**Kick-off: four-axis palletizing robot arm for a rental fleet**

A rental firm that equips chemical fillers for a season at a time needs a palletizing robot arm with a gripper for jerrycans. Its units work in wet, dusty halls, and its own fitters move them several times a year.

**Work**
- Payload is 110 kg, gripper included. Reach is 2.4 m from the turning axis to the tool flange.
- It takes three filled cans at a time. Each weighs 21 kg, measures 296 x 300 x 390 mm and has rounded edges.
- The cans stand at 302 mm pitch on an infeed grate of 15 mm bars at 42 mm pitch.
- Loads are four cans high on a 150 mm pallet. The pallet lies between 0.9 and 2.1 m from the axis.
- The arm turns at least 300°, to serve pallets on both sides.
- It makes 1,800 cycles an hour at full payload over the usual path: 400 mm up, 2,000 across, 400 down.

**Connections**
- The firm's cabinets have four servo outputs, at 400 V three-phase. Mean draw is 3.67 kW.
- Air is at 6 bar.
- Other grippers must fit, so the flange follows ISO 9409-1-125-6-M10.

**Hard use**
- Drives and electrics are sealed to IP67.
- If power or air fails, neither arm nor cans may drop. A fitter must then be able to free the arm by hand.
- After a move the arm goes back in its old place and finds zero with hand tools.
- Worn cables are changed with the arm bolted down.
- Arm, gripper and whatever it stands on weigh under 1,500 kg together, for the depot's forklift.

**Making**
- We build 1,000 a year, at a works cost of at most €18,000 without the cabinet.
- We are a general machine works. We can't grind gear teeth, and we can't line-bore two seats that face apart.

The designer's answer:

**What the cans and pallets ask**

1. **Gripper mass.** Three cans weigh 63 kg, which leaves 47 kg for the gripper. It has to be aluminium.

2. **Height.** The top layer's underside lies at 150 + 3 x 390 = 1,320 mm. The gripper carries cans 654 mm under the flange. At the far row the flange is 1.95 m out. With the upper arm at its limit of 20° nose up, the wrist stands 945·cos 32.4° + 1,025·sin 20° = 1,148 mm over the shoulder, and the cans 985 mm over the base's underside. On the floor the arm would fail, so it gets a 600 mm pedestal, which brings the cans to 1,585 mm.

**Keeping weight off the arm**

3. **Arm lengths.** The shoulder is 260 mm out, the arms are 945 and 1,025 mm long, and the flange hangs 220 mm past the wrist. With the arms 155° apart, reach is 260 + 1,923 + 220 = 2,403 mm.

4. **Elbow drive.** A motor and reducer at the elbow would weigh about 80 kg and add 80 x 9.81 x 0.945 = 740 N m to the shoulder. I put both drives at the shoulder. The second turns a 400 mm crank, and a rod tilts the upper arm by its tail. Peak torque acts at worst on 400·sin 25° = 169 mm, so the rod takes 12,200 / 0.169 = 72 kN. Across an eye, where the rod is weakest, about 1,530 mm² then see 47 MPa.

5. **A level flange without a fifth motor.** The cabinet has four outputs, and another drive costs money. Two links and a bell crank hold the wrist level instead. The bell crank's front arm is 300 mm long at 40° from forward. That is square to the link in mid-range, and leaves the same 103 mm lever at both ends of axis 3. The payload's 110 x 9.81 x 0.22 = 237 N m puts 2.3 kN in the link there.

**Four drives**

6. **Torque.** The links carry the flange's offset, so the payload asks 110 x 9.81 x 0.945 = 1,020 N m of axis 2 and 1,110 N m of axis 3. With the arms' own weight I estimate 2,550 and 1,510 N m.

| Axis | Motor, N m | Ratio | Output rated / peak, N m | Reducer rated / peak, N m |
|---|---|---|---|---|
| 1 | 38 | 135 | 3,130 / 7,840 (limited) | 3,130 / 7,840 |
| 2, 3 | 38 | 161 | 4,890 / 12,200 | 4,900 / 12,250 |
| 4 | 5 | 61 | 244 / 730 | 410 / 1,030 |

   Outputs allow 0.8 for the gearing. Axis 1's motor could give more, so the controller holds it to what the reducer bears. The three large motors are alike, so one spare serves all three once it has the right pinion. The reducers' angular-contact bearings carry the tilting moments; their ratings are still to be confirmed with the supplier.

7. **A hollow axis 1.** The cables rise through a tube of 68 mm bore, so the motor stands 185 mm to the side and drives a centre gear of 135 teeth. The motor starts and stops this gear in every swing, so its large rim sits on a 6 mm web. As we can't grind teeth, the flanks stay as hobbed, with 0.24 mm of backlash for growth in the quench.

**Castings that twist in every swing**

8. **Material.** Base, frame and arms are ductile iron. Welded boxes would put seams where the twist is worst, and aluminium would need deeper sections for the same stiffness. At 1,000 a year patterns and cores pay. The upper arm's wall is 11 mm, thicker round the elbow, and the lower arm's 14 mm at the foot, thicker round the windows. The wrist housing is cast aluminium, as it rides at the arm's end.

9. **Pivots.** Elbow and wrist turn on stub shafts with tapered roller bearings. The stubs leave a 36 mm way for cables between them. Seats that face apart are cut one after the other, the second on a fixture's spigot in the first.

**Stops**

10. **Axes 2 and 3.** A run into the stop brings up to about 910 J. A 50 mm polyurethane pad takes it in 18 mm, with a force that rises to about 100 kN.

11. **Axis 1.** A 45 mm pin with a sleeved neck of 30 mm meets a lug on the base. Peak torque puts 7,840 / 0.278 = 28 kN on it, about 106 mm under its seat. The neck's top, 33 mm above that point, sees 28,200 x 33 / 2,650 = 351 MPa, and the pin's root 28,200 x 106 / 8,950 = 334 MPa. A full-speed crash bends it, and it is then renewed. Whether it still stops the arm has to be worked out before release.

**Cables that wear, and power cuts**

12. **Harness.** A coil in the base, with 1.68 m free, takes up the turn. A covered hand hole of 140 x 88 mm gives access to it. Hose and valve cable climb a mast on the wrist and hang in a loop to the gripper.

13. **Brakes.** Axis 2 asks 2,550 / 161 = 16 N m of a 48 N m brake. Four sunk buttons on the base release the brakes singly. They work on the cabinet's 24 V, so in a power cut a fitter must feed 24 V into the signal socket. A battery keeps the turn count until the arm stands.

**Holding wet cans**

14. **Grip.** Each 50 mm cylinder pulls 0.6 x π/4 x (50² - 16²) = 1,060 N, so two give each can 700 N. On wet rubber (friction 0.3) that holds 420 N along the row. At full speed an end can asks 21 x (2.53² x 2.4 + 9.51² x 0.302) = 900 N. Larger cylinders would need a heavier jaw, so a rubber wedge catches each end can's corner instead, which raises the hold to an estimated 1,270 N.

15. **Opening.** A comb reaches 37 mm under the cans and the wedges stand 20 mm proud. The jaws open 71 mm, which clears both by 14 mm. The valves are sprung to clamp, and a check valve on each cylinder holds its air.

**Going back to the same place**

16. **Location.** Two 35 mm sleeves place the base on the pedestal's milled seats. Zero is found with an 8 mm gauge pin on axes 2 and 3, and a blade in notches on axes 1 and 4.

**Making**
- Large castings: sand cast with 1.2 to 2.5° of draft, then milled; the arms go on the gantry.
- Pivot shafts, link pins and rod pins: turned from quenched and tempered 42CrMo4, journals ground.
- Pinions and centre gear: 16MnCr5, hobbed and case-hardened, seats ground.
- Sheet covers and cable brackets: laser-cut, bent where needed.
- Gripper: aluminium plate, bar and sheet, screwed together.
- Pedestal: welded plate and pipe, seats milled afterwards.
- Bought: motors, reducers, bearings, seals, rails, cylinders, valves and connectors.

**Assembly**
1. Join the axis 1 reducer, centre gear and frame, and screw them to the base from below.
2. Hoist lower arm and crank between the cheeks; add the shoulder reducers, covers and motors.
3. Fit upper arm, rod, wrist and levelling links.
4. Pull in the harness, then close the base.
5. Bolt the arm to its pedestal and mount the gripper.

**Check against the brief**
- Payload: to be tested. The estimate of 46 + 63 = 109 kg leaves only 1 kg to spare, so the first gripper must be weighed.
- Reach: met, 2,403 mm.
- Three cans from the grate: met by the sizes, as the comb's 20 mm gaps pass the 15 mm bars with 2.5 mm on each side. Whether arm and grate keep within that is to be tested, as is the grip on wet cans.
- Four layers: missed. The far row can be set down with 265 mm to spare, but to rise off it the comb must pass the cans' tops at 1,710 mm, and it stops at 1,580. The pedestal must grow by at least 130 mm. The near row's bottom layer is within reach, with the arms 37.5° apart now and 42° on the taller pedestal (limit 25°).
- Turn: met, 330°.
- 1,800 cycles an hour: to be tested. I estimate motor 1 near 29 of its 38 N m. That is all its reducer is rated for, 3,130 / (135 x 0.8), so the reducer's life must be worked out.
- Four outputs at 400 V, 6 bar: met. Mean draw of 3.67 kW: to be tested.
- Tool flange: met, six M10 on 125 mm.
- IP67: to be tested. Drives have O-rings and lip seals, and the boards' room has gaskets. The coil's room is only covered.
- Power or air failure: brakes hold the arm and check valves the cans; to be tested.
- Release by hand in a power cut: missed, unless the fitter brings a 24 V supply. Before release, every arm must therefore get a charged 24 V battery pack with a plug for the signal socket, which stays with it. The plug may put 24 V only on the buttons' pin, as another frees all four brakes at once; the pack's capacity has to be worked out, and it adds to the cost.
- Return to place and zero: to be tested.
- Cable change in place: provided for, to be tried.
- Mass: 925 + 360 + 46 = 1,331 of 1,500 kg by estimate; the thicker walls and taller pedestal still have to be added.
- Cost: not costed, so the €18,000 isn't shown; castings and bought parts must be priced first. Passive levelling, cast links, like motors and sheet covers serve it.

Weak spots, all still open:
- Rows on the pallet need a gap of about 80 mm, in which the gripper's wall, ribs and comb draw back. Four rows would take 1,440 mm of the pallet's 1,200, so the rental firm must be asked whether three will do.
- The coil flexes at a radius of about 56 mm where 89 is usual, so it is a wearing part. Its life must be proved by test, or its room widened.
- Round the arms' openings I estimate stress amplitudes of up to 178 MPa at 2,040 cycles an hour, the most that motor 1 allows, where the iron bears 170 to 185. Strain gauges must settle this. They add no margin, though, and a crack could drop arm and cans, so before release the walls round these openings must be thickened until the usual safety factor for castings is kept; the torques of axes 1 to 3 and the mean draw then have to be worked out again with the added weight.
- Some edges of the gripper's back wall stay square and want a file. They can cut a fitter's hand, so breaking them must be a fixed step in making the wall, from the first gripper on.

The model doesn't have these changes yet: it still has the 600 mm pedestal, the unthickened walls round the arms' openings and the square edges on the gripper's back wall, and it lacks the 24 V battery pack with its plug.

design.py (build123d, millimetres) builds the pieces and their assembly, and ends with product, the parts list, where each made piece names the folder of its shop programs. Its other words: bodies: what moves as one, the first standing still; joins: how the copies of a body hold; joints: a tree, each at 0 in the pose drawn; flexible: thin and springy; stops: copies that meet at the end of a range; loops: pins that close a linkage; couples: gears, screws, belts and cables; order: each copy with the way it comes from, and how far; show: about six seconds of the product at work; stands: false if it is held, hung or bolted down; mounted: what a wall, door or bench holds; prop: only held or worked on; yearly: how many are made in a year; spec: the ratings, loads, sizes and flows of such a product; drives: what moves each axis; tools: tool points with their payload; harnesses: wires and cables with their ends, holds and runs, cut to length; tolerances: datums, sizes and fits that matter, by piece. Part 1 of 5:

FILE: design.py
"""Four-axis palletizing robot, 2.4 m reach and 110 kg payload, on its pedestal, with a jerrycan gripper.

Frame, arms, links and wrist are drawn in the arm's plane: x forward, y up, z to the robot's right.
Pedestal, base and gripper are drawn with z up.
"""
import math
from collections import defaultdict, namedtuple
from functools import cache

from build123d import *


# ---------------------------------------------------------------- axes
TURN, LEAN, TILT, TWIST = -68, 11, -16, -19
RANGES = {1: (-165, 165), 2: (-40, 85), 3: (-20, 120), 4: (-300, 300)}
SHOULDER_X, SHOULDER_Y = 260, 742.5
LOWER_LENGTH, UPPER_LENGTH, CRANK_LENGTH = 945, 1025, 400
WRIST_X, FLANGE_DROP = 220, 251.5
LEVER, REAR_ANGLE, FRONT_ANGLE = 300, 152, 40  # arms of the bell crank
PEDESTAL_HEIGHT = 600

# ---------------------------------------------------------------- shop sizes
DRAFT, STOCK, LEAD_IN, CUTTER, BULL_NOSE = 1.2, 3, 0.8, 19.05, 2.286
PITCH = {3: 0.5, 4: 0.7, 5: 0.8, 6: 1, 8: 1.25, 10: 1.5, 12: 1.75, 16: 2, 20: 2.5, 24: 3}
CLEAR = {3: 3.4, 4: 4.5, 5: 5.5, 6: 6.6, 8: 9, 10: 11, 12: 13.5, 16: 17.5, 20: 21, 24: 28}
PLAY, WIDE_PLAY, SLIP = 0.04, 0.18, 0.02  # off a spigot that centres, off one that may float, and off the seat of a ring that slides
EDGE_BREAK, PLATE_EDGE = 0.4, 1.5  # off the rims of milled faces, and off plasma-cut edges
TIGHT, SNUG = 0.03, 0.02  # interference of a bearing's ring, and of a thin ring or a pin
PX, NX, PY, NY, PZ, NZ = (1, 0, 0), (-1, 0, 0), (0, 1, 0), (0, -1, 0), (0, 0, 1), (0, 0, -1)
SIDES = (-1, 1)  # left, right


def polar(radius, angle, x=0, y=0):
    return x + radius * math.cos(math.radians(angle)), y + radius * math.sin(math.radians(angle))


def circle_of(count, diameter, start=0, x=0, y=0):
    return [polar(diameter / 2, start + 360 * k / count, x, y) for k in range(count)]


def corners(x, y):
    return [(x, y), (-x, y), (-x, -y), (x, -y)]


def swung(circles, angle, x=0, y=0):
    """Circles (x, y, radius) turned about the origin, which is then moved to x, y."""
    return [(*polar(v, angle + 90, *polar(u, angle, x, y)), r) for u, v, r in circles]


REAR_PIN, FRONT_PIN = polar(LEVER, REAR_ANGLE), polar(LEVER, FRONT_ANGLE)
ANCHOR = polar(LEVER, REAR_ANGLE, SHOULDER_X, SHOULDER_Y)

# ---------------------------------------------------------------- drives: insides
# A pinion's shank is pressed into the motor's bored shaft, with a parallel key (DIN 6885 A: length, width, depth in the shank) and a draw screw
Motor = namedtuple("Motor", "across length flange pilot circle screw shaft reach shank grip key draw sockets pitch")
BIG_MOTOR = Motor(across=176, length=224, flange=18, pilot=114.3, circle=200, screw=12, shaft=35, reach=26, shank=20, grip=40, key=(32, 6, 3.5), draw=6, sockets=180, pitch=30)
SMALL_MOTOR = Motor(across=98, length=176, flange=11, pilot=95, circle=115, screw=8, shaft=28, reach=22, shank=16, grip=23, key=(16, 5, 3), draw=5, sockets=90, pitch=24)
SOCKET_HEIGHT, DRAW_THREAD = 10, 16
Stage = namedtuple("Stage", "module sun planet pins")
TURN_STAGE, SHOULDER_STAGE, WRIST_STAGE = Stage(2, 66, 54, 60), Stage(1.5, 17, 68, 40), Stage(1, 24, 36, 40)
TURN_MODULE, TURN_PINION_TEETH, CENTRE_TEETH = 2, 50, 135
BACKLASH, TURN_BACKLASH = 0.04, 0.06  # of the module, off each tooth; the large rims of motor 1's mesh need more, as they grow in the quench
# That mesh runs at 17 m/s. At peak torque its flanks see 520 MPa bare, and up to 1,200 with a dynamic factor of 4.4 and uneven load; their case of 59 HRC bears 1,500.
# All suns and both these gears are case-hardened, the centre gear in a quenching press, and their seats ground after. The flanks stay as finish-hobbed
MOTOR_1_ANGLE = 123  # from forward, toward the left
MOTOR_1 = polar(TURN_MODULE * (TURN_PINION_TEETH + CENTRE_TEETH) / 2, MOTOR_1_ANGLE)

# axis 1, heights over the underside of the base
BASE_TOP, BASE_CEILING, CASE_SEAT, FRAME_FOOT, CARRIER_TOP, DECK, MOTOR_1_SEAT = 232, 202, 275, 300, 322, 416, 445
TURN_PILOT, TURN_SPIGOT, TUBE_D, TUBE_BORE, TUBE_SEAL_D = 370, 100, 80, 68, 100
TURN_CASE_BOLTS, TURN_CARRIER_BOLTS = circle_of(16, 414, 11.25), circle_of(12, 270, 15)
STOP_RADIUS, STOP_D, STOP_SEAT, STOP_DEPTH, SHELF = 278, 45, 348, 70, 442
TURN_DOWEL, HUB_DOWEL, DISC_DOWEL, DOWEL_D = (135, 0), (90, 0), (38, 0), 10  # diamond pins that clock each carrier

# axes 2 and 3, distances from the arm's plane
HUB_FACE, CHEEK_IN, CASE_FLANGE, CHEEK_OUT, COVER_FOOT, CARRIER_BACK, MOTOR_SEAT = 88, 135, 160, 179, 181, 184, 250
CASE_D, CASE_FLANGE_D, COVER_PILOT, COVER_D, COVER_FLANGE, HUB_PILOT = 284, 325, 266, 344, 16, 100
CASE_BOLTS = circle_of(16, 304, 11.25)
CARRIER_BOLTS = [polar(radius, post + step) for post in (60, 180, 300) for radius, step in ((102, -16), (102, 0), (102, 16), (70, 0))]
COVER_PLUGS, COVER_ROOM, HUB_ROOM = [(103, 52), (0, -106)], 39, 46  # filler and drain; the oil stands to the filler, and expands into the air above it
HUB_BACK, SUPPORT_BORE, SUPPORT_D, SUPPORT_WIDTH = 30, 65, 100, 18  # ball bearing 6013 between crank and lower arm
SUPPORT_JOURNAL = SUPPORT_BORE - 0.15  # retaining compound fills the play, and sets once both reducers are tight

# A post on lower arm and crank wears a polyurethane saddle (60 Shore D), screwed to its end, so that no metal lies in either pad. The pads meet lugs inside the cheeks,
# just past each end of axes 2 and 3. A run into them at full speed and load brings 840 J (axis 3: 910), which a pad takes in 18 mm, 35% of its height, with 100 kN:
POST_IN, POST_OUT, POST_HALF, POST_TOP, ARM_POST, CRANK_POST = 146, 222, 24, 132, 236, 211
STOP_PAD, STOP_DAMPER_WIDTH, STOP_DAMPER_Z, LUG_IN, LUG_OUT, LUG_THICK = 50, 40, 111, 91, 172, 46
POST_ORBIT = (POST_IN + POST_OUT) / 2
POSTS = [(1, ARM_POST, RANGES[2]), (-1, CRANK_POST, RANGES[3])]

# Zero of each axis: a gauge pin goes through the cheek into the post of axis 2 or 3, and a blade into both notches of axis 1 or 4
GAUGE_PIN, NOTCH, NOTCH_DEPTH = 8, (24, 6), 5

# axis 4, depths under the wrist pivot
WRIST_SEAT, WRIST_FOOT, WRIST_CASE, WRIST_CASE_SEAT, WRIST_OUTPUT = 106, 150, 160, 180, 221.5
HAT_D, WRIST_CASE_D, WRIST_PILOT, DISC_PILOT = 134, 195, 140, 50
WRIST_BOLTS, DISC_BOLTS = circle_of(12, 177, 15), circle_of(12, 100, 15)
WRIST_ROOM, WRIST_ROOM_TOP, WRIST_PORTS = 126, 17, circle_of(2, 122)  # filler and vent open into the ceiling over the gears
WRIST_NOTCH = (0, -88)
TOOL_BOLTS, TOOL_DOWEL, TOOL_PILOT, TOOL_RIM = circle_of(6, 125, 30), (62.5, 0), 80, 160  # ISO 9409-1-125-6-M10

# elbow and wrist pivots, from the arm's plane: tapered roller bearings whose cones slide on their shafts.
# Each left cone is clamped on a shim ring and places the link sideways; the nut of the right one sets the preload.
# The cages stand out past the cups: collars and inner seals stay 4 or 5 behind them, and the shim ring keeps within the 32008's abutment of 46
Pivot = namedtuple("Pivot", "bore d width collar shoulder spigot screw nut nut_width")
PIVOT = Pivot(bore=40, d=68, width=19, collar=50, shoulder=62, spigot=32, screw=16, nut=58, nut_width=11)  # 32008 and KMK 8
ELBOW = Pivot(bore=50, d=80, width=20, collar=60, shoulder=72, spigot=40, screw=20, nut=70, nut_width=13)  # 32010 and KMK 10, on the shaft that carries the bell crank
CABLE_GAP, INNER_EAR, OUTER_EAR_IN, CONE_FACE, OUTER_EAR, SPIGOT_DEPTH = 18, 56, 60, 89, 97, 14
RING_LENGTH, SEAL_WIDTH, INNER_SEAL_WIDTH, SHIM_D, SPARE_THREAD = 12, 7, 5, 46, 2
COLLAR_END = OUTER_EAR_IN + INNER_SEAL_WIDTH
NUT_AT = CONE_FACE + RING_LENGTH
BELL_SHOULDER, BELL_HUB, BELL_SEAT_DEPTH, BELL_MID = NUT_AT + ELBOW.nut_width + SPARE_THREAD, 66, 27, 150
BELL_IN = BELL_SHOULDER + RING_LENGTH + PIVOT.width - BELL_SEAT_DEPTH
BELL_OUT = BELL_IN + BELL_HUB
CAP_D, CAP_HEIGHT, CAP_SEAT, CAP_BOLTS = 102, 21, 11, circle_of(3, 87, 90)

# link and rod eyes: sealed spherical roller bearings
Eye = namedtuple("Eye", "outside half bore d width shoulder groove clip")
LINK_EYE = Eye(outside=90, half=17, bore=30, d=62, width=25, shoulder=54, groove=65, clip=2)
ROD_EYE = Eye(outside=112, half=22, bore=40, d=80, width=28, shoulder=72, groove=83.5, clip=2.5)
LINK_OFFSET, LINK_SPIGOT, LINK_SPIGOT_DEPTH, LINK_COVER = 20, 24, 10, 43  # from the face that carries the pin
REAR_FACE, HORN_FACE = 180, 95
BELL_FRONT_FACE = HORN_FACE + 2 * LINK_OFFSET
FORK_IN, FORK_OUT, FORK_R, SET_SCREW_Z, WASHER_PILOT = 28, 60, 58, 44, 3.5

# ---------------------------------------------------------------- skins
# rows: along the link, its two edges in the arm's plane, its left and right side, and how far the sides lean in
LOWER_ROWS = [(30, -70, 130, -84, 84, 0), (160, -50, 135, -83, 83, 0), (290, -38, 134, -80, 80, 0), (420, -33, 129, -76, 76, 0), (550, -34, 120, -70, 70, 0),
              (680, -42, 105, -63, 63, 0), (810, -56, 84, -55, 55, 0), (945, -58, 58, -52, 52, 0)]
LOWER_WALL, LOWER_WINDOW = 14, [(32, 462, 24), (64, 462, 24), (54, 642, 24), (26, 642, 24)]
# The lower arm's side walls swell into solid ears, which its back wall ties together to above the elbow; the cables leave between them, forward and up
# All its walls thicken round the windows, where the open section carries the torsion of axis 1
LOWER_ROOM_ROWS = [LOWER_ROWS[0], (160, -50, 135, -82, 82, 0), (290, -38, 134, -76, 76, 0), (420, -32, 128, -69, 69, 0), (550, -32, 118, -62, 62, 0),
                   (680, -40, 103, -53, 53, 0), (810, -52, 82, -43, 43, 0), (945, -38, 50, -29, 29, 0)]
HEAD_ROOM, HUB_FILLET = 38, 12  # the cables' room in the head, and the round where the beam overhangs the crank's hub
HUB_R, HUB_WALL = 134, 22  # the rim of the lower arm's hub is thick enough to feed the support bearing's wall as the iron freezes
UPPER_ROWS = [(-360, -40, 50, -54, 54, 0), (-300, -10, 60, -61, 61, 3), (-240, 5, 82, -69, 69, 9), (-180, 4, 125, -76, 76, 15), (-120, 0, 165, -80, 80, 18),
              (-60, -4, 186, -82, 82, 19), (10, -3, 191, -83, 83, 19), (90, 8, 187, -81, 81, 17), (170, 21, 181, -77, 77, 14), (260, 21, 172, -69, 69, 8),
              (360, 11, 161, -61, 61, 3), (480, -1, 145, -57, 57, 1), (610, -14, 126, -55, 55, 1), (740, -28, 105, -54, 54, 1), (860, -41, 80, -53, 53, 1),
              (950, -47, 59, -53, 53, 1), (1025, -45, 45, -52, 52, 0)]
UPPER_WALL = 11
# Round the elbow, where mouth and windows open the section, the side walls thicken inward to a room of even width, and the floor swells in an arc
ROOM_HALF, ROOM_SIDE = 51, [(-360, -60, 20), (170, -957, -1000), (700, -60, 20), (1100, -60, 20), (1100, 200, 20), (-360, 200, 20)]
# The mouth for the lower arm, from below and from the side. It and the nose's cable way end round, as their rims carry the arm's torsion
MOUTH_PLAN = [(-133, 20 - OUTER_EAR_IN, 20), (130, 0, OUTER_EAR_IN), (-133, OUTER_EAR_IN - 20, 20), (-134, 0, 20)]
MOUTH_SIDE = [(-160, -100, 14), (196, -100, 14), (196, 36, 14), (0, 8, 64), (-160, 16, 14)]
ROOM_FILLET, NOSE_FILLET = 5, 16
UPPER_WINDOWS = [(105, 108, 205, 54, -5), (629, 56, 125, 54, -9), (880, 13, 125, 44, -10)]  # centre, length, height, slant
UPPER_BOSSES = [(793, 47, 56), (788, 6, 56), (323, 117, 66), (319, 75, 66), (-25, 98, 76), (-78, 99, 76)]  # for the user's equipment
CRANK_ROWS = [(-370, -56, 46, -55, 55, 0), (-310, -76, 40, -56, 46, 0), (-250, -90, 22, -61, 2, 0), (-190, -100, 2, -74, -26, 0), (-130, -108, -8, -82, -36, 0), (-50, -110, -10, -84, -38, 0)]
CRANK_PARTING, LINK_BOW = -44, 62
LIFT_EYE, CHEEK_WINDOW, SILL, GUARD_BOLTS = (434, 857), (248, 472), -147, [(x, -14) for x in (-48, 0, 48)]
DAMPER_X, DAMPER_Y, DAMPER_PITCH = -58, 325, 40  # meets the crank's fork with the arms 24 degrees apart
DAMPER_BOLTS, SADDLE_BOLTS = [(s * DAMPER_PITCH / 2, 0) for s in SIDES], [(s * 8, 0) for s in SIDES]
TAIL_BUFFER = (-190, 7, 0)  # meets the lower arm's lug with the arms 156 degrees apart
BRACKET_PITCH, BRACKET_DROP = 42, 45
UPPER_BRACKETS = [(256, 107, 45, 60), (726, 42, 36, 51)]  # centre, inner pad, screw seat
LOWER_BRACKET = (-14, 520, -34)  # inner pad, height, screw seat
FRAME_BRACKET, HARNESS_DROP = (98, SHELF - 1, 0), 76
BUNDLE_D, CLAMP_REACH, CLAMP_NUT = 33, 26, 8.5  # the harness, and its clamp on the frame
WRIST_BUNDLE_D, WRIST_CLAMP = 16, (56, -16, 78)  # the clamp past the wrist pivot, and the seat of its screw in the right ear
MAST_FOOT, MAST_ANGLE, MAST_D, MAST_DEPTH, MAST_LENGTH = (118, -40, -76), 65, 15.875, 45, 460
FRAME_PLUGS = [(0, 322, -236), (-30, 410, -264), (-20, 382, 236)]  # drain, filler, and on the right the level plug
# 5.7 l of oil stand to 378, so that the fast mesh dips a quarter of its width, under 2.9 l of air: 40 K raise 0.2 bar
BREATHER = (-92, DECK + 3, 28)
LEVEL_PAD, BASE_PADS = (-262, 87, 0), [(298, s * 138, 197) for s in SIDES]  # seats of the calibrating level, on upper arm and base
CHEEK_HOLES = [(95, 418), (352, 436)]

FOOT, FOOT_TOP, LEVELLERS = 280, 40, corners(262, 336)
GUIDED_FEET, GUIDE_D, GUIDE_UP, GUIDE_DOWN = corners(FOOT, FOOT)[::2], 35, 14, 6  # sleeves round two anchor bolts place the base
TRAY_BOLTS = corners(207, 207) + [(0, 300), (0, -300)]
BASE_WALL, BASE_RIM, BASE_SHOULDER, STOP_LUG_TOP = 17, 12, 190, 265
BOX_BACK, BOX_TOP, BOX_HALF, HATCH_X, PLATE_Z = -586, 202, 150, -488, 108
LID_BOLTS = [(HATCH_X + x, y) for x, y in corners(84, 132) + corners(84, 44) + [(0, 132), (0, -132)]]
PLATE_BOLTS = corners(126, 72) + corners(42, 72) + [(126, 0), (-126, 0)]
PLUG_FACE = 196
BASE_PLUGS = [(PLUG_FACE, -6, 212), (PLUG_FACE, 16, 176)]  # the oil drain of axis 1, and a spare hole
DRAIN_PORT = (152, BASE_PLUGS[0][1])
POCKET_BACK, POCKET_LEVELS, POCKET_CORNER = (262, 280), (200, 30), 24  # the sloping back wall of each side pocket
HAND_HOLE, HAND_COVER, HAND_BOLTS, HAND_HOLE_Z = (140, 88), (180, 116), corners(80, 36), 108  # in the left pocket: through it the coil is inspected and renewed with the robot bolted down
BULKHEAD, TRANSIT_D, EARTH = (-400, 40, 104), 70, (-500, 104, 70)  # inside the connector housing
SCREEN_EARTH = (EARTH[0], -EARTH[1], EARTH[2])  # the resolver screens have a screw of their own

# ---------------------------------------------------------------- modelling helpers


def outline(circles, inset=0, plane=Plane.XY):
    """The face inside a belt laid anticlockwise round circles (x, y, radius); a negative radius is a hollow, 0 a sharp corner."""
    circles = [(x, y, r - inset if r else 0) for x, y, r in circles]
    runs = []
    for (x0, y0, r0), (x1, y1, r1) in zip(circles, circles[1:] + circles[:1]):
        normal = math.degrees(math.atan2(y1 - y0, x1 - x0) - math.acos((r0 - r1) / math.hypot(x1 - x0, y1 - y0)))
        runs.append((polar(r0, normal, x0, y0), polar(r1, normal, x1, y1), normal))
    with BuildSketch(plane) as sketch:
        with BuildLine():
            for (x, y, r), before, after in zip(circles, runs[-1:] + runs, runs):
                if r:
                    sweep_angle = (after[2] - before[2]) % 360 - 360 * (r < 0)
                    ThreePointArc(before[1], polar(r, before[2] + sweep_angle / 2, x, y), after[0])
                Line(after[0], after[1])
        make_face()
    return sketch.sketch.face()


def box_of(x0, y0, x1, y1, r):
    return [(x0 + r, y0 + r, r), (x1 - r, y0 + r, r), (x1 - r, y1 - r, r), (x0 + r, y1 - r, r)]


def slot_of(x, y, length, width, slant=0):
    return [(*polar(end * (length - width) / 2, slant, x, y), width / 2) for end in SIDES]


def slab(circles, low, high, edge=0, parting=0):
    """A cast plate or boss from z = low to high, with draft both ways from the parting and rounded edges."""
    levels = sorted({low, min(max(parting, low), high), high})
    widest = min(levels, key=lambda z: abs(z - parting))
    insets = [abs(z - widest) * math.tan(math.radians(DRAFT)) for z in levels]
    with BuildPart() as plate:
        if len(circles) == 1:
            x, y, r = circles[0]
            add(Pos(x, y) * turned([(0, low), *[(2 * (r - inset), z) for z, inset in zip(levels, insets)], (0, high)]))
        else:
            loft([outline(circles, inset, Plane.XY.offset(z)) for z, inset in zip(levels, insets)], ruled=True)
        if edge:
            fillet([rim for face in plate.faces().filter_by(Plane.XY) if abs(face.center().Z - widest) > 0.01 for rim in face.edges()], edge)
    return plate.part


def recess(circles, floor, side, edge=2, height=90):
    """A cast pocket that opens toward one side from its floor."""
    grown = [(x, y, r + height * math.tan(math.radians(DRAFT))) for x, y, r in circles]
    mouth = floor + side * height
    return slab(grown, min(floor, mouth), max(floor, mouth), edge, mouth)


def beam(rows, along, radius, wall=0, parting=0):
    """A smooth box beam through rows, crowned toward the parting for draft; with a wall, the room inside it."""
    sections = []
    for at, low, high, left, right, lean in rows:
        r, slope = max(radius - wall, 5), math.tan(math.radians(2.5))
        low, high, left, right = low + wall, high - wall, left + wall + r, right - wall - r
        rim = lambda z: r / math.cos(math.atan(slope)) + abs(z - parting) * slope
        ring = [(low, parting, 0), (low + rim(left), left, r), (high - rim(left + lean), left + lean, r),
                (high, parting, 0), (high - rim(right - lean), right - lean, r), (low + rim(right), right, r)]
        sections.append(outline(ring, plane=Plane.YZ.offset(at) if along == "x" else Plane.XZ.offset(-at)))
    with BuildPart() as lofted:
        loft(sections)
    return lofted.part


def turned(profile):
    """A round body about z from its half section, as (diameter, z)."""
    with BuildPart() as body:
        with BuildSketch(Plane.XZ):
            with BuildLine():
                Polyline([(d / 2, z) for d, z in profile], close=True)
            make_face()
        revolve(axis=Axis.Z)
    return body.part


def frustum(bottom, top, low, high, edge=0):
    """A sloping cast wall between two outlines, rounded at the second."""
    with BuildPart() as body:
        loft([outline(bottom, plane=Plane.XY.offset(low)), outline(top, plane=Plane.XY.offset(high))], ruled=True)
        if edge:
            fillet(body.faces().sort_by(Axis.Z)[-1 if high > low else 0].edges(), edge)
    return body.part


def facing(point, way):
    return Plane(point, z_dir=way).location


def point(frame, x=0, y=0, z=0):
    return [round(v, 4) for v in (frame * Pos(x, y, z)).position]


def heading(frame, way=PZ):
    return [round(v, 6) for v in (frame * Pos(*way)).position - frame.position]


UPRIGHT = Rot(-90, 0, 0)  # stands a round body up in the arm's plane
FLIP = Rot(180, 0, 0)

# A machined feature: its mouths, and the way they look. "face" clears a disc or a rectangle above the mouth;
# "seat" is a fitted bore with a lead-in; a "slot" has a length, a width and a slant; cored is the hole that is there before, or the hub that a "recess" leaves.
Cut = namedtuple("Cut", "kind label mouths way d depth cored through", defaults=(0, False))


def tap_drill(d):
    return {8: 6.8, 12: 10.2}.get(d, d - PITCH[d])


def swarf(cut):
    """What one feature takes away, with its mouth at the origin and looking up."""
    if cut.kind == "slot":
        return Solid.extrude(outline(slot_of(0, 0, *cut.d)), (0, 0, -cut.depth))
    if cut.kind == "recess":
        return Solid.revolve(outline(box_of(cut.cored / 2, -cut.depth, cut.d / 2, cut.depth, BULL_NOSE), plane=Plane.XZ), 360, Axis.Z)
    if isinstance(cut.d, tuple):
        return Solid.extrude(outline(box_of(-cut.d[0] / 2, -cut.d[1] / 2, cut.d[0] / 2, cut.d[1] / 2, CUTTER / 2)), (0, 0, cut.depth))
    if cut.kind in ("seat", "ream"):
        return turned([(0, 0), (cut.d + 2 * LEAD_IN, 0), (cut.d, -LEAD_IN), (cut.d, -cut.depth), (0, -cut.depth)])
    if cut.kind == "tap" and not cut.through:
        core, floor = tap_drill(cut.d), -cut.depth - 2 * PITCH[cut.d]
        return turned([(0, 0), (cut.d, 0), (cut.d, -cut.depth), (core, -cut.depth), (core, floor), (0, floor - 0.3 * core)])
    end = cut.depth if cut.kind in ("face", "spot") else -cut.depth
    tip = 0.3 * cut.d * (cut.kind == "drill" and not cut.through)
    return turned([(0, 0), (cut.d, 0), (cut.d, end), (0, end - tip)])


def across(way):
    """The direction of a rectangular face's length."""
    return PX if way[0] == 0 else PY if way[1] == 0 else PZ


def machine(cuts):
    """Cuts faces, seats, grooves and holes in the part that is being built."""
    add([Plane(mouth, across(cut.way), cut.way).location * shape for cut in cuts for shape in [swarf(cut)] for mouth in cut.mouths], mode=Mode.SUBTRACT)


def at_z(points, z, x=0, y=0):
    return [(x + u, y + v, z) for u, v in points]


def at_y(points, y, x=0, left=0):
    """Points of a level pattern (forward, left), in the arm's plane."""
    return [(x + u, y, -left - v) for u, v in points]


def motor_bolts(motor):
    return circle_of(4, motor.circle, 45)


def dowel_hole(spot, z, way):
    return Cut("ream", "dowel", at_z([spot], z), way, DOWEL_D, DOWEL_D + 1)


def inner_ear_cuts(x, y, across, right=PIVOT):
    return [cut for s, size in zip(SIDES, (PIVOT, right)) for cut in (
        Cut("face", "shaft collar face", [(x, y, s * INNER_EAR)], (0, 0, s), across, STOCK + 1),
        Cut("seat", "shaft spigot", [(x, y, s * INNER_EAR)], (0, 0, s), size.spigot, SPIGOT_DEPTH),
        Cut("tap", "shaft screw", [(x, y, s * (INNER_EAR - SPIGOT_DEPTH))], (0, 0, s), size.screw, INNER_EAR - SPIGOT_DEPTH - CABLE_GAP, through=True))]


def outer_ear_cuts(across, right=PIVOT):
    # Seats that face apart can't be line-bored here: the second is cut with the first on a fixture's spigot
    return [cut for s, size in zip(SIDES, (PIVOT, right)) for floor in [CONE_FACE - size.width] for cut in (
        Cut("face", "pivot boss", [(0, 0, s * OUTER_EAR)], (0, 0, s), across, STOCK + 1, 50),
        Cut("seat", "bearing seat", [(0, 0, s * OUTER_EAR)], (0, 0, s), size.d - TIGHT, OUTER_EAR - floor, 50),
        Cut("seat", "seal seat", [(0, 0, s * floor)], (0, 0, s), size.shoulder, floor - OUTER_EAR_IN, 50, True))]


def post(angle, s):
    """The stop post of a link, from its root out to the cheek."""
    plan = [(POST_IN + 6, 6 - POST_HALF, 6), (POST_OUT - 11, 11 - POST_HALF, 11), (POST_OUT - 11, POST_HALF - 11, 11), (POST_IN + 6, POST_HALF - 6, 6)]
    return slab(swung(plan, angle), *sorted((s * HUB_ROOM, s * POST_TOP)), 2, s * HUB_ROOM)


POST_DRAFT = round((STOP_DAMPER_Z - HUB_ROOM) * math.tan(math.radians(DRAFT)), 2)  # what the post has lost at the damper's middle


def damper_seat(angle, s):
    """The end of a post, which its damper straddles."""
    return Rot(0, 0, angle) * Plane((POST_OUT - POST_DRAFT, 0, s * STOP_DAMPER_Z), PY, PX).location


def post_cuts(angle, s):
    seat = damper_seat(angle, s)
    return [Cut("ream", "gauge pin", [(*polar(POST_ORBIT, angle), s * POST_TOP)], (0, 0, s), GAUGE_PIN, 12),
            Cut("tap", "stop damper", [point(seat, *bolt, 0.2) for bolt in SADDLE_BOLTS], tuple(heading(seat)), 5, 12)]


def link_pin_cuts(x, y, z, s, thickness):
    return [Cut("face", "link pin boss", [(x, y, z)], (0, 0, s), 88, STOCK + 1),
            Cut("seat", "link pin spigot", [(x, y, z)], (0, 0, s), LINK_SPIGOT, LINK_SPIGOT_DEPTH),
            Cut("tap", "link pin screw", [(x, y, z - s * LINK_SPIGOT_DEPTH)], (0, 0, s), 12, thickness - LINK_SPIGOT_DEPTH, through=True)]


def fork_core(gap):
    """The gap of a fork for the rod's eye, with a pad on each ear."""
    with BuildPart() as core:
        add(slab(gap, -FORK_IN - 2, FORK_IN + 2, 5))
        for s in SIDES:
            add(slab([(-CRANK_LENGTH, 0, 34)], *sorted((s * (FORK_IN - STOCK), s * 40)), parting=s * 40), mode=Mode.SUBTRACT)
    return core.part


FORK_CUTS = [*[Cut("face", "rod pin boss", [(-CRANK_LENGTH, 0, s * FORK_OUT)], (0, 0, s), 64, STOCK + 1) for s in SIDES],
             Cut("seat", "rod pin bore, both ears in line", [(-CRANK_LENGTH, 0, FORK_OUT)], PZ, ROD_EYE.bore, 2 * FORK_OUT, through=True),
             Cut("gap", "thrust pads", [(-CRANK_LENGTH, 0, FORK_IN)], PZ, 70, 2 * FORK_IN),
             Cut("tap", "set screw", [(-CRANK_LENGTH - FORK_R - 1, 0, SET_SCREW_Z)], NX, 8, 41, through=True)]


def eye_cuts(eye, length):
    ends = lambda z: [(0, 0, z), (length, 0, z)]
    cored = eye.shoulder - 2 * STOCK - 2
    return [*[Cut("face", "eye faces", ends(s * eye.half), (0, 0, s), eye.outside + 4, STOCK + 1, cored) for s in SIDES],
            Cut("seat", "bearing seats", ends(eye.half), PZ, eye.d, eye.half + eye.width / 2, cored),  # H7: the inner ring is the tight one
            Cut("bore", "shoulders", ends(-eye.half), NZ, eye.shoulder, eye.half - eye.width / 2, cored, True),
            Cut("groove", "circlip grooves", ends(eye.width / 2 + eye.clip + 0.15), PZ, eye.groove, eye.clip + 0.15, eye.d),
            *[Cut("seat", "thrust washer seats", ends(-eye.half), NZ, eye.d, WASHER_PILOT + 0.5, eye.shoulder)] * (eye is ROD_EYE)]


# ---------------------------------------------------------------- base


def cross(front, back, side, half, r, hollow):
    """Plan of the base: four broad ribs, with a foot in each corner between them."""
    a, b = half - r, half + hollow
    return [(front - r, -a, r), (front - r, a, r), (b, b, -hollow), (a, side - r, r), (-a, side - r, r), (-b, b, -hollow),
            (r - back, a, r), (r - back, -a, r), (-b, -b, -hollow), (-a, r - side, r), (a, r - side, r), (b, -b, -hollow)]


def base_body(wall):
    """The base's outside, or with a wall the room under it, which follows the pockets' rounds so that their corners are no thicker."""
    top, r = BASE_SHOULDER - wall, POCKET_CORNER + wall
    with BuildPart() as body:
        add(frustum(cross(371 - wall, 398 - wall, 356 - wall, 206 - wall, 38 - wall, 30 + wall),
                    cross(316 - wall, 388 - wall, 312 - wall, 186 - wall, 38 - wall, 30 + wall), BASE_RIM - bool(wall), top, 6 if wall else 18))
        add(frustum(box_of(150 - wall, -84 - wall, 460, 84 + wall, r), box_of(160 - wall, -58 - wall, 450, 58 + wall, r), 200, 56 - wall, 16 + wall), mode=Mode.SUBTRACT)  # drain pocket
        for turn in (90, -90):  # side pockets
            add(Rot(0, 0, turn) * frustum(box_of(POCKET_BACK[0] - wall, -132 - wall, 460, 132 + wall, r), box_of(POCKET_BACK[1] - wall, -122 - wall, 450, 122 + wall, r),
                                          POCKET_LEVELS[0], POCKET_LEVELS[1] - 2 * wall, 10), mode=Mode.SUBTRACT)
        add(turned([(0, BASE_RIM - bool(wall)), (396 - 2 * wall, BASE_RIM - bool(wall)), (385 - 2 * wall, drum := BASE_CEILING - 2 if wall else BASE_TOP + STOCK), (0, drum)]))
    return body.part


POCKET_SLOPE = (POCKET_BACK[1] - POCKET_BACK[0]) / (POCKET_LEVELS[0] - POCKET_LEVELS[1])
HAND_SEAT = Rot(0, 0, 90) * Plane((POCKET_BACK[0] + POCKET_SLOPE * (POCKET_LEVELS[0] - HAND_HOLE_Z), 0, HAND_HOLE_Z), PY, (1, 0, POCKET_SLOPE)).location


@cache
def base_skin():
    with BuildPart() as skin:
        add(base_body(0))
        add(slab(box_of(BOX_BACK - 20, -BOX_HALF - 4, -370, BOX_HALF + 4, 12), BASE_RIM, BOX_TOP + STOCK, 5, BASE_RIM))  # connector housing
        add(slab(box_of(-330, -40, -240, 40, 12), 180, STOP_LUG_TOP, 8, 180))  # stop lug
        for turn in range(0, 360, 90):
            add(Rot(0, 0, turn) * slab([(190, 190, 20), (340, 190, 20), (310, 310, 50), (190, 340, 20)], BASE_RIM, FOOT_TOP + 2, 6, BASE_RIM))
            add(Rot(0, 0, turn) * slab([(FOOT, FOOT, 72)], -STOCK, BASE_RIM, parting=BASE_RIM))
        add(slab(box_of(176, -28, 203, 38, 8), 50, 228, 3, 50))  # pad of the drain plugs
        add(slab(box_of(352, -168, 371, 168, 8), BASE_RIM, 40, 3, BASE_RIM))  # toe, on which it stands while the connector face is milled
        add([Pos(x, y) * slab(box_of(-18, -18, 18, 18, 5), 160, z + STOCK, parting=160) for x, y, z in BASE_PADS])
    return skin.part


@cache
def base_cores():
    with BuildPart() as core:
        add(base_body(BASE_WALL))
        add(slab(cross(371 - BASE_WALL, 398 - BASE_WALL, 245, 206 - BASE_WALL, 21, 20), -50, BASE_RIM, parting=BASE_RIM))  # print
        add(slab(box_of(-312, -22, -258, 22, 8), 160, 246, 6, 160))
        with Locations((BULKHEAD[0], 0, 106)):  # the boards' dry room
            Box(170, 2 * BOX_HALF - 26, 160, align=(Align.MAX, Align.CENTER, Align.CENTER))
        with Locations(facing(BULKHEAD, PX)):
            Cylinder(TRANSIT_D / 2, 80)
        with Locations((BOX_BACK, 0, PLATE_Z)):
            Box(60, 226, 118)
        add(slab(box_of(HATCH_X - 76, -118, HATCH_X + 76, 118, 12), 170, BOX_TOP + 30, parting=170))  # hatch
        with BuildSketch(Plane.YZ.offset(BOX_BACK - STOCK)):  # print
            Polygon((-175, BASE_RIM), (175, BASE_RIM), (168, 225), (-168, 225), align=None)
        with BuildSketch(Plane(origin=(BOX_BACK - 60, 0, 0), x_dir=PY, z_dir=(1, 0, -0.03))):
            Polygon((-175, BASE_RIM), (175, BASE_RIM), (168, 225), (-168, 225), align=None)
        loft()
        with BuildSketch(Plane.XZ):  # hand hole, and its print in the side pocket
            with Locations((0, HAND_HOLE_Z)):
                RectangleRounded(*HAND_HOLE, 24)
        extrude(amount=POCKET_BACK[1] + 10, dir=PY)
        add(Rot(0, 0, 90) * slab(box_of(POCKET_BACK[0] - 8, -78, 320, 78, 6), POCKET_LEVELS[1] - 4, HAND_HOLE_Z + 50, parting=0) - base_body(0))
        add([slab([(x, y, 8)], 20, z, 1, 20) for x, y, z in (EARTH, SCREEN_EARTH)], mode=Mode.SUBTRACT)  # bosses of the earth screws, slim enough to freeze with the floor
    return [core.part]


BASE_CUTS = [Cut("face", "foot pads", at_z(corners(FOOT, FOOT), 0), NZ, 150, STOCK + 1),
             Cut("seat", "guide sleeves", at_z(GUIDED_FEET, 0), NZ, GUIDE_D, GUIDE_UP),
             Cut("tap", "bottom plate screws", at_z(TRAY_BOLTS, BASE_RIM), NZ, 5, 11),
             Cut("spot", "carrier screw seats", at_z(TURN_CARRIER_BOLTS, BASE_CEILING), NZ, 28, 4),
             Cut("spot", "anchor bolt seats", at_z(corners(FOOT, FOOT), FOOT_TOP), PZ, 50, 4),
             Cut("drill", "anchor holes", at_z(corners(FOOT, FOOT), FOOT_TOP), PZ, CLEAR[24], FOOT_TOP + STOCK, through=True),
             Cut("tap", "levelling screws", at_z(LEVELLERS, FOOT_TOP + 2), PZ, 16, FOOT_TOP + 2, through=True),
             Cut("face", "reducer face", [(0, 0, BASE_TOP)], PZ, 392, STOCK + 1),
             Cut("seat", "reducer pilot", [(0, 0, BASE_TOP)], PZ, TURN_SPIGOT, 33, through=True),
             Cut("drill", "carrier screws", at_z(TURN_CARRIER_BOLTS, BASE_TOP), PZ, CLEAR[16], 32, through=True),
             dowel_hole(TURN_DOWEL, BASE_TOP, PZ),
             Cut("slot", "zero notch", [(-246, 0, STOP_LUG_TOP)], PZ, NOTCH, NOTCH_DEPTH),
             Cut("slot", "centre notch", [(370, 0, BASE_RIM)], NZ, (NOTCH[0], 8), 2 * NOTCH_DEPTH),
             Cut("face", "level pads", BASE_PADS, PZ, (48, 48), STOCK + 1),
             Cut("drill", "drain port", at_z([DRAIN_PORT], BASE_TOP), PZ, 6, BASE_TOP - BASE_PLUGS[0][2]),
             Cut("face", "lid face", [(HATCH_X + 8, 0, BOX_TOP)], PZ, (236, 316), STOCK + 1),
             Cut("tap", "lid screws", at_z(LID_BOLTS, BOX_TOP), PZ, 5, 11),
             Cut("face", "connector face", [(BOX_BACK, 0, PLATE_Z)], NX, (324, 208), STOCK + 1),
             Cut("tap", "connector plate screws", [(BOX_BACK, y, PLATE_Z + z) for y, z in PLATE_BOLTS], NX, 5, 11),
             Cut("tap", "hand hole cover", [point(HAND_SEAT, *bolt) for bolt in HAND_BOLTS], tuple(heading(HAND_SEAT)), 5, 11),
             Cut("tap", "earth screw", [EARTH, SCREEN_EARTH], PZ, 5, 11),
             Cut("face", "drain plug pad", [(PLUG_FACE + 11, 5, 160)], PZ, (22, 90), 70),
             Cut("tap", "plugs", BASE_PLUGS, PX, 12, 14),
             Cut("drill", "oil way", BASE_PLUGS[:1], PX, 8, PLUG_FACE - DRAIN_PORT[0] + 5)]


def make_base():
    with BuildPart() as base:
        add(base_skin())
        add(base_cores(), mode=Mode.SUBTRACT)
        machine(BASE_CUTS)
    return base.part


# ---------------------------------------------------------------- frame


def stop_lugs():
    """The four lugs that the dampers meet, each from the arm's plane out into its cheek."""
    face = POST_HALF + STOP_PAD - 2
    lug = [(POST_IN - 6, face + 8, 8), (POST_OUT - 10, face + 8, 8), (POST_OUT - 24, face + LUG_THICK - 22, 22), (POST_IN - 26, face + LUG_THICK + 18, 8)]
    return [slab(swung([(u, k * v, r) for u, v, r in lug][::k], angle - limit, SHOULDER_X, SHOULDER_Y), *sorted((0, s * LUG_OUT)), 3)
            for s, angle, limits in POSTS for k, limit in zip((1, -1), limits)]


@cache
def frame_skin():
    front = [(346, 440, 28), (*LIFT_EYE, 40), (388, 928, -40), (SHOULDER_X, SHOULDER_Y, 184)]
    with BuildPart() as skin:
        add(UPRIGHT * turned([(0, 285), (470, 285), (470, 350), (456, 358), (456, 404), (444, 412), (0, DECK + 9)]))
        add(slab([(88, 410, 16), *front], -CHEEK_OUT, 0, 9))
        add(slab([(48, 410, 16), *front, (*ANCHOR, 60), (-270, 590, -300)], 0, CHEEK_OUT, 9))
        add(slab([(*ANCHOR, 42)], CHEEK_IN, REAR_FACE + STOCK))
        add(slab([(190, 364, 20), (328, 366, 22), (348, 420, 16), (190, 416, 20)], -112, 112, 9))  # chin
        add(slab(box_of(-210, 350, 8, MOTOR_1_SEAT + 9, 20), -262, 0, 12))  # gear box under motor 1
        for (x, y, z), boss in zip(FRAME_PLUGS, (slot_of(0, 9, 60, 42, 90), box_of(-27, -36, 27, 27, 8), [(0, 0, 20)])):
            add(Pos(x, y) * slab(boss, *sorted(math.copysign(reach, z) for reach in (200, abs(z) + STOCK))))
        add(slab(box_of(220, 890, 315, 936, 10), 10 - CHEEK_OUT, CHEEK_OUT - 10, 4))  # flat on each cheek's crown
        add(slab(box_of(-30, 920, 22, 965, 12), 0, CHEEK_OUT - 10, 4))  # it lies on this pad and the top lug while its foot is milled
        add(stop_lugs())
        add(slab([(290, 910, 22), (416, 884, 10), (350, 938, 20)], 2 - LUG_OUT, 0, 3))  # webs that lead the top lug's load into crown and lifting eye
        for s in SIDES:
            add(recess(slot_of(284, 386, 104, 22), s * 38, s, 4), mode=Mode.SUBTRACT)
    return skin.part


@cache
def frame_cores():
    with BuildPart() as gears:
        add(UPRIGHT * turned([(0, 270), (472, 270), (472, FRAME_FOOT - STOCK), (364, FRAME_FOOT - STOCK), (364, 342), (416, 362), (416, 392), (400, 400), (0, 400)]))
        add(Pos(MOTOR_1[0], 0, -MOTOR_1[1]) * UPRIGHT * turned([(0, 367), (150, 367), (160, 372), (160, 416), (150, 421), (0, 421)]))
        add(slab(box_of(-270, 230, 270, FRAME_FOOT - STOCK, 12), -260, 260))  # print
    with BuildPart() as lugs:
        add(stop_lugs())
        with Locations((SHOULDER_X, SHOULDER_Y)):
            Cylinder(2 * POST_OUT, 2 * LUG_IN, mode=Mode.SUBTRACT)
    with BuildPart() as cheeks:
        add(slab(box_of(12, SHELF, 520, 1000, 24), -CHEEK_IN, CHEEK_IN, 14))
        add(slab(box_of(-110, 520, 100, 990, 24), -CHEEK_IN, CHEEK_IN))
        add(slab(box_of(-260, DECK + STOCK + 1, 70, 560, 16), -60, 60, 4))
        add(slab([(SHOULDER_X, SHOULDER_Y, CASE_D / 2)], -220, 220))
        add(slab([(*LIFT_EYE, 23)], -210, 210))
        add(slab(slot_of(*CHEEK_WINDOW, 152, 58), -210, 210))
        add(slab([(*ANCHOR, 30)], 100, CHEEK_IN + 9, 4))
        add(slab([(-12, 826, 9), (38, 724, 9), (46, 800, 9)], 100, CHEEK_IN + 18, 4))
        add(Pos(*CHEEK_WINDOW) * slab(box_of(-90, -50, 90, -4, 4), SILL, -CHEEK_IN, parting=-CHEEK_IN), mode=Mode.SUBTRACT)  # sill of the window guard
        add(lugs.part, mode=Mode.SUBTRACT)
    return [gears.part, cheeks.part]


FRAME_CUTS = [Cut("face", "reducer face", [(0, FRAME_FOOT, 0)], NY, 478, STOCK + 1, 360),
              Cut("seat", "reducer pilot", [(0, FRAME_FOOT, 0)], NY, TURN_PILOT, 14, 362),
              Cut("tap", "reducer screws", at_y(TURN_CASE_BOLTS, FRAME_FOOT), NY, 12, 28),
              Cut("slot", "zero notch", [(-236, FRAME_FOOT, 0)], NY, NOTCH, NOTCH_DEPTH),
              Cut("face", "stop pin face", [(STOP_RADIUS, STOP_SEAT, 0)], NY, 56, 6),
              Cut("seat", "stop pin", [(STOP_RADIUS, STOP_SEAT, 0)], NY, STOP_D, STOP_DEPTH),
              Cut("drill", "stop pin screw", [(STOP_RADIUS, STOP_SEAT + STOP_DEPTH, 0)], NY, CLEAR[12], 43, through=True),
              Cut("spot", "stop pin screw seat", [(STOP_RADIUS, SHELF - 2, 0)], PY, 24, 6),
              Cut("face", "motor 1 seat", at_y([MOTOR_1], MOTOR_1_SEAT), PY, (224, 216), 10),
              Cut("seat", "motor 1 pilot", at_y([MOTOR_1], MOTOR_1_SEAT), PY, BIG_MOTOR.pilot, 25, through=True),
              Cut("tap", "motor 1 screws", at_y(motor_bolts(BIG_MOTOR), MOTOR_1_SEAT, *MOTOR_1), PY, 12, 21),
              Cut("face", "harness bracket pad", [FRAME_BRACKET], PY, (150, 40), 3),
              Cut("tap", "harness bracket", [(FRAME_BRACKET[0] + s * BRACKET_PITCH / 2, *FRAME_BRACKET[1:]) for s in SIDES], PY, 5, 11),
              Cut("face", "seal face", [(0, DECK, 0)], PY, 110, 10),
              Cut("seat", "tube seal", [(0, DECK, 0)], PY, TUBE_SEAL_D, 10),
              Cut("bore", "tube passage", [(0, DECK - 10, 0)], PY, 90, 7, through=True),
              *[cut for s in SIDES for cut in (
                  Cut("bore", "reducer flange", [(SHOULDER_X, SHOULDER_Y, s * CHEEK_OUT)], (0, 0, s), CASE_FLANGE_D + 2, CHEEK_OUT - CASE_FLANGE, 274),
                  Cut("seat", "reducer pilot", [(SHOULDER_X, SHOULDER_Y, s * CASE_FLANGE)], (0, 0, s), CASE_D, CASE_FLANGE - CHEEK_IN, 274, True),
                  Cut("tap", "reducer screws", at_z(CASE_BOLTS, s * CASE_FLANGE, SHOULDER_X, SHOULDER_Y), (0, 0, s), 12, 29))],
              *link_pin_cuts(*ANCHOR, REAR_FACE, 1, REAR_FACE - CHEEK_IN - 9),
              *[Cut("ream", "gauge pin", [(*polar(POST_ORBIT, angle, SHOULDER_X, SHOULDER_Y), s * CHEEK_OUT)], (0, 0, s), GAUGE_PIN, CHEEK_OUT - CHEEK_IN + 2) for s, angle, _ in POSTS],
              Cut("tap", "window guard", at_z(GUARD_BOLTS, SILL, *CHEEK_WINDOW), NZ, 5, 14),
              Cut("tap", "equipment holes", at_z(CHEEK_HOLES, -CHEEK_OUT), NZ, 6, 12),
              Cut("face", "breather seat", [BREATHER], PY, 30, 5), Cut("tap", "breather", [BREATHER], PY, 12, 19, through=True),
              *[cut for plug in FRAME_PLUGS for way in [PZ if plug[2] > 0 else NZ] for cut in (
                  Cut("spot", "oil plug seat", [plug], way, 30, 5), Cut("tap", "oil plug", [plug], way, 12, 14), Cut("drill", "oil way", [plug], way, 8, abs(plug[2]) - 178, through=True))]]


def make_frame():
    with BuildPart() as frame:
        add(frame_skin())
        add(frame_cores(), mode=Mode.SUBTRACT)
        machine(FRAME_CUTS)
    return frame.part


COVER_HEIGHT = MOTOR_SEAT - COVER_FOOT


@cache
def shoulder_cover_skin():
    with BuildPart() as skin:
        add(turned([(0, -STOCK), (COVER_D, -STOCK), (COVER_D - 1, COVER_FLANGE + 2), (276, COVER_FLANGE + 2), (262, COVER_HEIGHT - 9), (0, COVER_HEIGHT - 9)]))
        fillet(skin.edges().filter_by(GeomType.CIRCLE).group_by(Axis.Z)[-1], 9)
        fillet(skin.edges().filter_by(GeomType.CIRCLE).group_by(Axis.Z)[1], 2.5)
        add(slab(box_of(-90, -90, 90, 90, 18), 50, COVER_HEIGHT + STOCK, parting=50))  # motor pad
    return skin.part


@cache
def shoulder_cover_cores():
    with BuildPart() as core:
        add(turned([(0, -40), (244, -40), (248, -STOCK), (240, COVER_ROOM - 7), (228, COVER_ROOM), (0, COVER_ROOM)]))
        add(slab([(*COVER_PLUGS[0], 10)], -2 * STOCK, COVER_ROOM, 2))  # the filler opens into this flute
    return [core.part]


SHOULDER_COVER_CUTS = [Cut("face", "flange", [(0, 0, 0)], NZ, COVER_D + 6, STOCK + 1, 240),
                       Cut("seat", "reducer pilot", [(0, 0, 0)], NZ, COVER_PILOT, 5, 244),
                       Cut("drill", "reducer screws", at_z(CASE_BOLTS, 0), NZ, CLEAR[12], COVER_FLANGE + 2, through=True),
                       Cut("face", "motor seat", [(0, 0, COVER_HEIGHT)], PZ, (186, 186), STOCK + 1),
                       Cut("seat", "motor pilot", [(0, 0, COVER_HEIGHT)], PZ, BIG_MOTOR.pilot, COVER_HEIGHT - COVER_ROOM, through=True),
                       Cut("tap", "motor screws", at_z(motor_bolts(BIG_MOTOR), COVER_HEIGHT), PZ, 12, 20),  # blind: they lie outside the motor's O-ring
                       Cut("spot", "screw seats", at_z(CASE_BOLTS, COVER_FLANGE), PZ, 21, 4),
                       Cut("spot", "oil plug seats", at_z(COVER_PLUGS, COVER_HEIGHT - 11), PZ, 24, 4),
                       Cut("tap", "oil plugs", at_z(COVER_PLUGS, COVER_HEIGHT - 11), PZ, 12, COVER_HEIGHT - 11 - COVER_ROOM, through=True)]


def make_shoulder_cover():
    with BuildPart() as cover:
        add(shoulder_cover_skin())
        add(shoulder_cover_cores(), mode=Mode.SUBTRACT)
        machine(SHOULDER_COVER_CUTS)
    return cover.part

# ---------------------------------------------------------------- lower arm, crank and rod


@cache
def lower_arm_skin():
    with BuildPart() as skin:
        add(beam(LOWER_ROWS, "y", 20))
        add(slab([(8, 0, HUB_R)], 2 - HUB_BACK, HUB_FACE - 2, 8))  # set forward: the rod passes close behind it at full reach
        add(slab(swung([(90, 0, 60), (POST_ORBIT - 2, 0, 48)], ARM_POST), 0, HUB_FACE - 4, 4))
        add(post(ARM_POST, 1))
        add(recess([(0, 0, 131)], 2 - HUB_BACK, -1, HUB_FILLET), mode=Mode.SUBTRACT)  # room for the crank's hub
        add(recess(box_of(0, -40, 200, 84, 12), 2 - HUB_BACK, -1, 0), mode=Mode.SUBTRACT)
        add(slab([(0, 0, 124)], 0, HUB_FACE + STOCK))
        add(slab([(0, 0, 64)], -HUB_BACK - STOCK, 0))
        add(slab([(0, LOWER_LENGTH, 62)], -INNER_EAR - STOCK, INNER_EAR + STOCK))
        add(slab(box_of(DAMPER_X - STOCK, DAMPER_Y - 40, -28, DAMPER_Y + 40, 8), -58, 58, 5))  # damper pad
        add(slab(box_of(-42, LOWER_BRACKET[1] - 36, -24, LOWER_BRACKET[1] + 36, 8), -38, 38, 5))
        add(slab([(-46, 758, 24), (-36, 700, 8), (-20, 756, 14), (-46, 800, 8)], -44, 44, 5))  # stop lug for the upper arm's tail
    return skin.part


@cache
def lower_arm_cores():
    with BuildPart() as core:
        add(beam(LOWER_ROOM_ROWS, "y", 20, LOWER_WALL))
        add(recess([(0, 0, 146)], -12, -1, 0), mode=Mode.SUBTRACT)
        add(recess(box_of(0, -40, 200, 100, 12), -12, -1, 0), mode=Mode.SUBTRACT)
        with Locations((LOWER_BRACKET[0] - 10, LOWER_BRACKET[1], 0)):
            Box(20, 40, 70, mode=Mode.SUBTRACT)  # pad of the cable bracket
        add(recess([(0, 0, 120)], HUB_ROOM, 1, 0), mode=Mode.SUBTRACT)  # the carrier screws' holes stay blind, and hold the oil
        add(slab([(8, 0, HUB_R - HUB_WALL)], -6, HUB_ROOM, 4))
        add(slab([(0, 0, 40)], -80, 0))
        add(Pos(0, LOWER_LENGTH) * slab([(0, 0, HEAD_ROOM), (104, 16 - HEAD_ROOM, 16), (104, 94, 16), (-80, 94, 16), (-80, 46, 16), (-46, 22, -8)], -CABLE_GAP, CABLE_GAP, 14))  # cable way through the elbow
        add(slab(LOWER_WINDOW, -115, 115))
        add(slab([(0, -20, 12), (-170, -52, 12), (-125, -225, 12), (90, -190, 12), (168, -66, 12)], 0, HUB_ROOM, 5))  # cable way into the hub
    return [core.part]


LOWER_ARM_CUTS = [Cut("face", "reducer face", [(0, 0, HUB_FACE)], PZ, 252, STOCK + 1),
                  Cut("seat", "reducer pilot", [(0, 0, HUB_FACE)], PZ, HUB_PILOT, 6),
                  Cut("tap", "carrier screws", at_z(CARRIER_BOLTS, HUB_FACE), PZ, 16, 28),
                  dowel_hole(HUB_DOWEL, HUB_FACE, PZ), *post_cuts(ARM_POST, 1),
                  Cut("face", "support bearing boss", [(0, 0, -HUB_BACK)], NZ, 132, STOCK + 1, 74),
                  Cut("seat", "support bearing", [(0, 0, -HUB_BACK)], NZ, SUPPORT_D - SNUG, SUPPORT_WIDTH + 0.5, 76),
                  *inner_ear_cuts(0, LOWER_LENGTH, 128, ELBOW),
                  Cut("face", "damper pad", [(DAMPER_X, DAMPER_Y, 0)], NX, (86, 122), STOCK + 1),
                  Cut("tap", "damper screws", [(DAMPER_X, DAMPER_Y + s * DAMPER_PITCH / 2, 0) for s in SIDES], NX, 5, 14),
                  Cut("spot", "bracket screw seats", [(LOWER_BRACKET[2], LOWER_BRACKET[1], s * BRACKET_PITCH / 2) for s in SIDES], NX, 14, 8),
                  Cut("drill", "bracket screws", [(LOWER_BRACKET[2], LOWER_BRACKET[1], s * BRACKET_PITCH / 2) for s in SIDES], NX, CLEAR[5], 23, through=True)]


def make_lower_arm():
    with BuildPart() as arm:
        add(lower_arm_skin())
        add(lower_arm_cores(), mode=Mode.SUBTRACT)
        machine(LOWER_ARM_CUTS)
    return arm.part


@cache
def crank_skin():
    with BuildPart() as skin:
        add(beam(CRANK_ROWS, "x", 5, parting=CRANK_PARTING))
        add(slab([(0, 0, 125)], -HUB_FACE - STOCK, -HUB_BACK - 7, parting=CRANK_PARTING))
        add(slab([(0, 0, 39)], CRANK_PARTING, SUPPORT_WIDTH - HUB_BACK + STOCK, parting=CRANK_PARTING))
        add(slab([(-CRANK_LENGTH, 0, FORK_R + 1), (-335, 0, 54)], 2 - FORK_OUT, FORK_OUT - 2, 6, CRANK_PARTING))
        add(slab(swung([(90, 0, 56), (POST_ORBIT + 4, 0, 42)], CRANK_POST), 2 - HUB_FACE, -HUB_BACK - 9, 3, CRANK_PARTING))
        add(post(CRANK_POST, -1))
        add(slab([(-CRANK_LENGTH, 0, 31)], -FORK_OUT - STOCK, FORK_OUT + STOCK, parting=CRANK_PARTING))
        add(recess([(0, 0, 44)], CRANK_PARTING - 8, -1, 8), mode=Mode.SUBTRACT)
    return skin.part


@cache
def crank_cores():
    return [fork_core([(-480, -100, 20), (-356, -100, 20), (-322, -40, -14), (-262, -18, 20), (-262, 80, 20), (-480, 80, 20)])]


CRANK_CUTS = [Cut("face", "reducer face", [(0, 0, -HUB_FACE)], NZ, 256, STOCK + 1),
              Cut("seat", "reducer pilot", [(0, 0, -HUB_FACE)], NZ, HUB_PILOT, 6),
              Cut("tap", "carrier screws", at_z(CARRIER_BOLTS, -HUB_FACE), NZ, 16, 28),
              dowel_hole(HUB_DOWEL, -HUB_FACE, NZ), *post_cuts(CRANK_POST, -1),
              Cut("face", "journal end", [(0, 0, SUPPORT_WIDTH - HUB_BACK)], PZ, 84, STOCK + 1),
              *FORK_CUTS]


def make_crank():
    end, journal = SUPPORT_WIDTH - HUB_BACK, SUPPORT_JOURNAL
    with BuildPart() as crank:
        add(crank_skin())
        add(crank_cores(), mode=Mode.SUBTRACT)
        machine(CRANK_CUTS)
        add(turned([(journal, -HUB_BACK), (90, -HUB_BACK), (90, end), (journal - 2 * LEAD_IN, end), (journal, end - LEAD_IN)]), mode=Mode.SUBTRACT)
    return crank.part
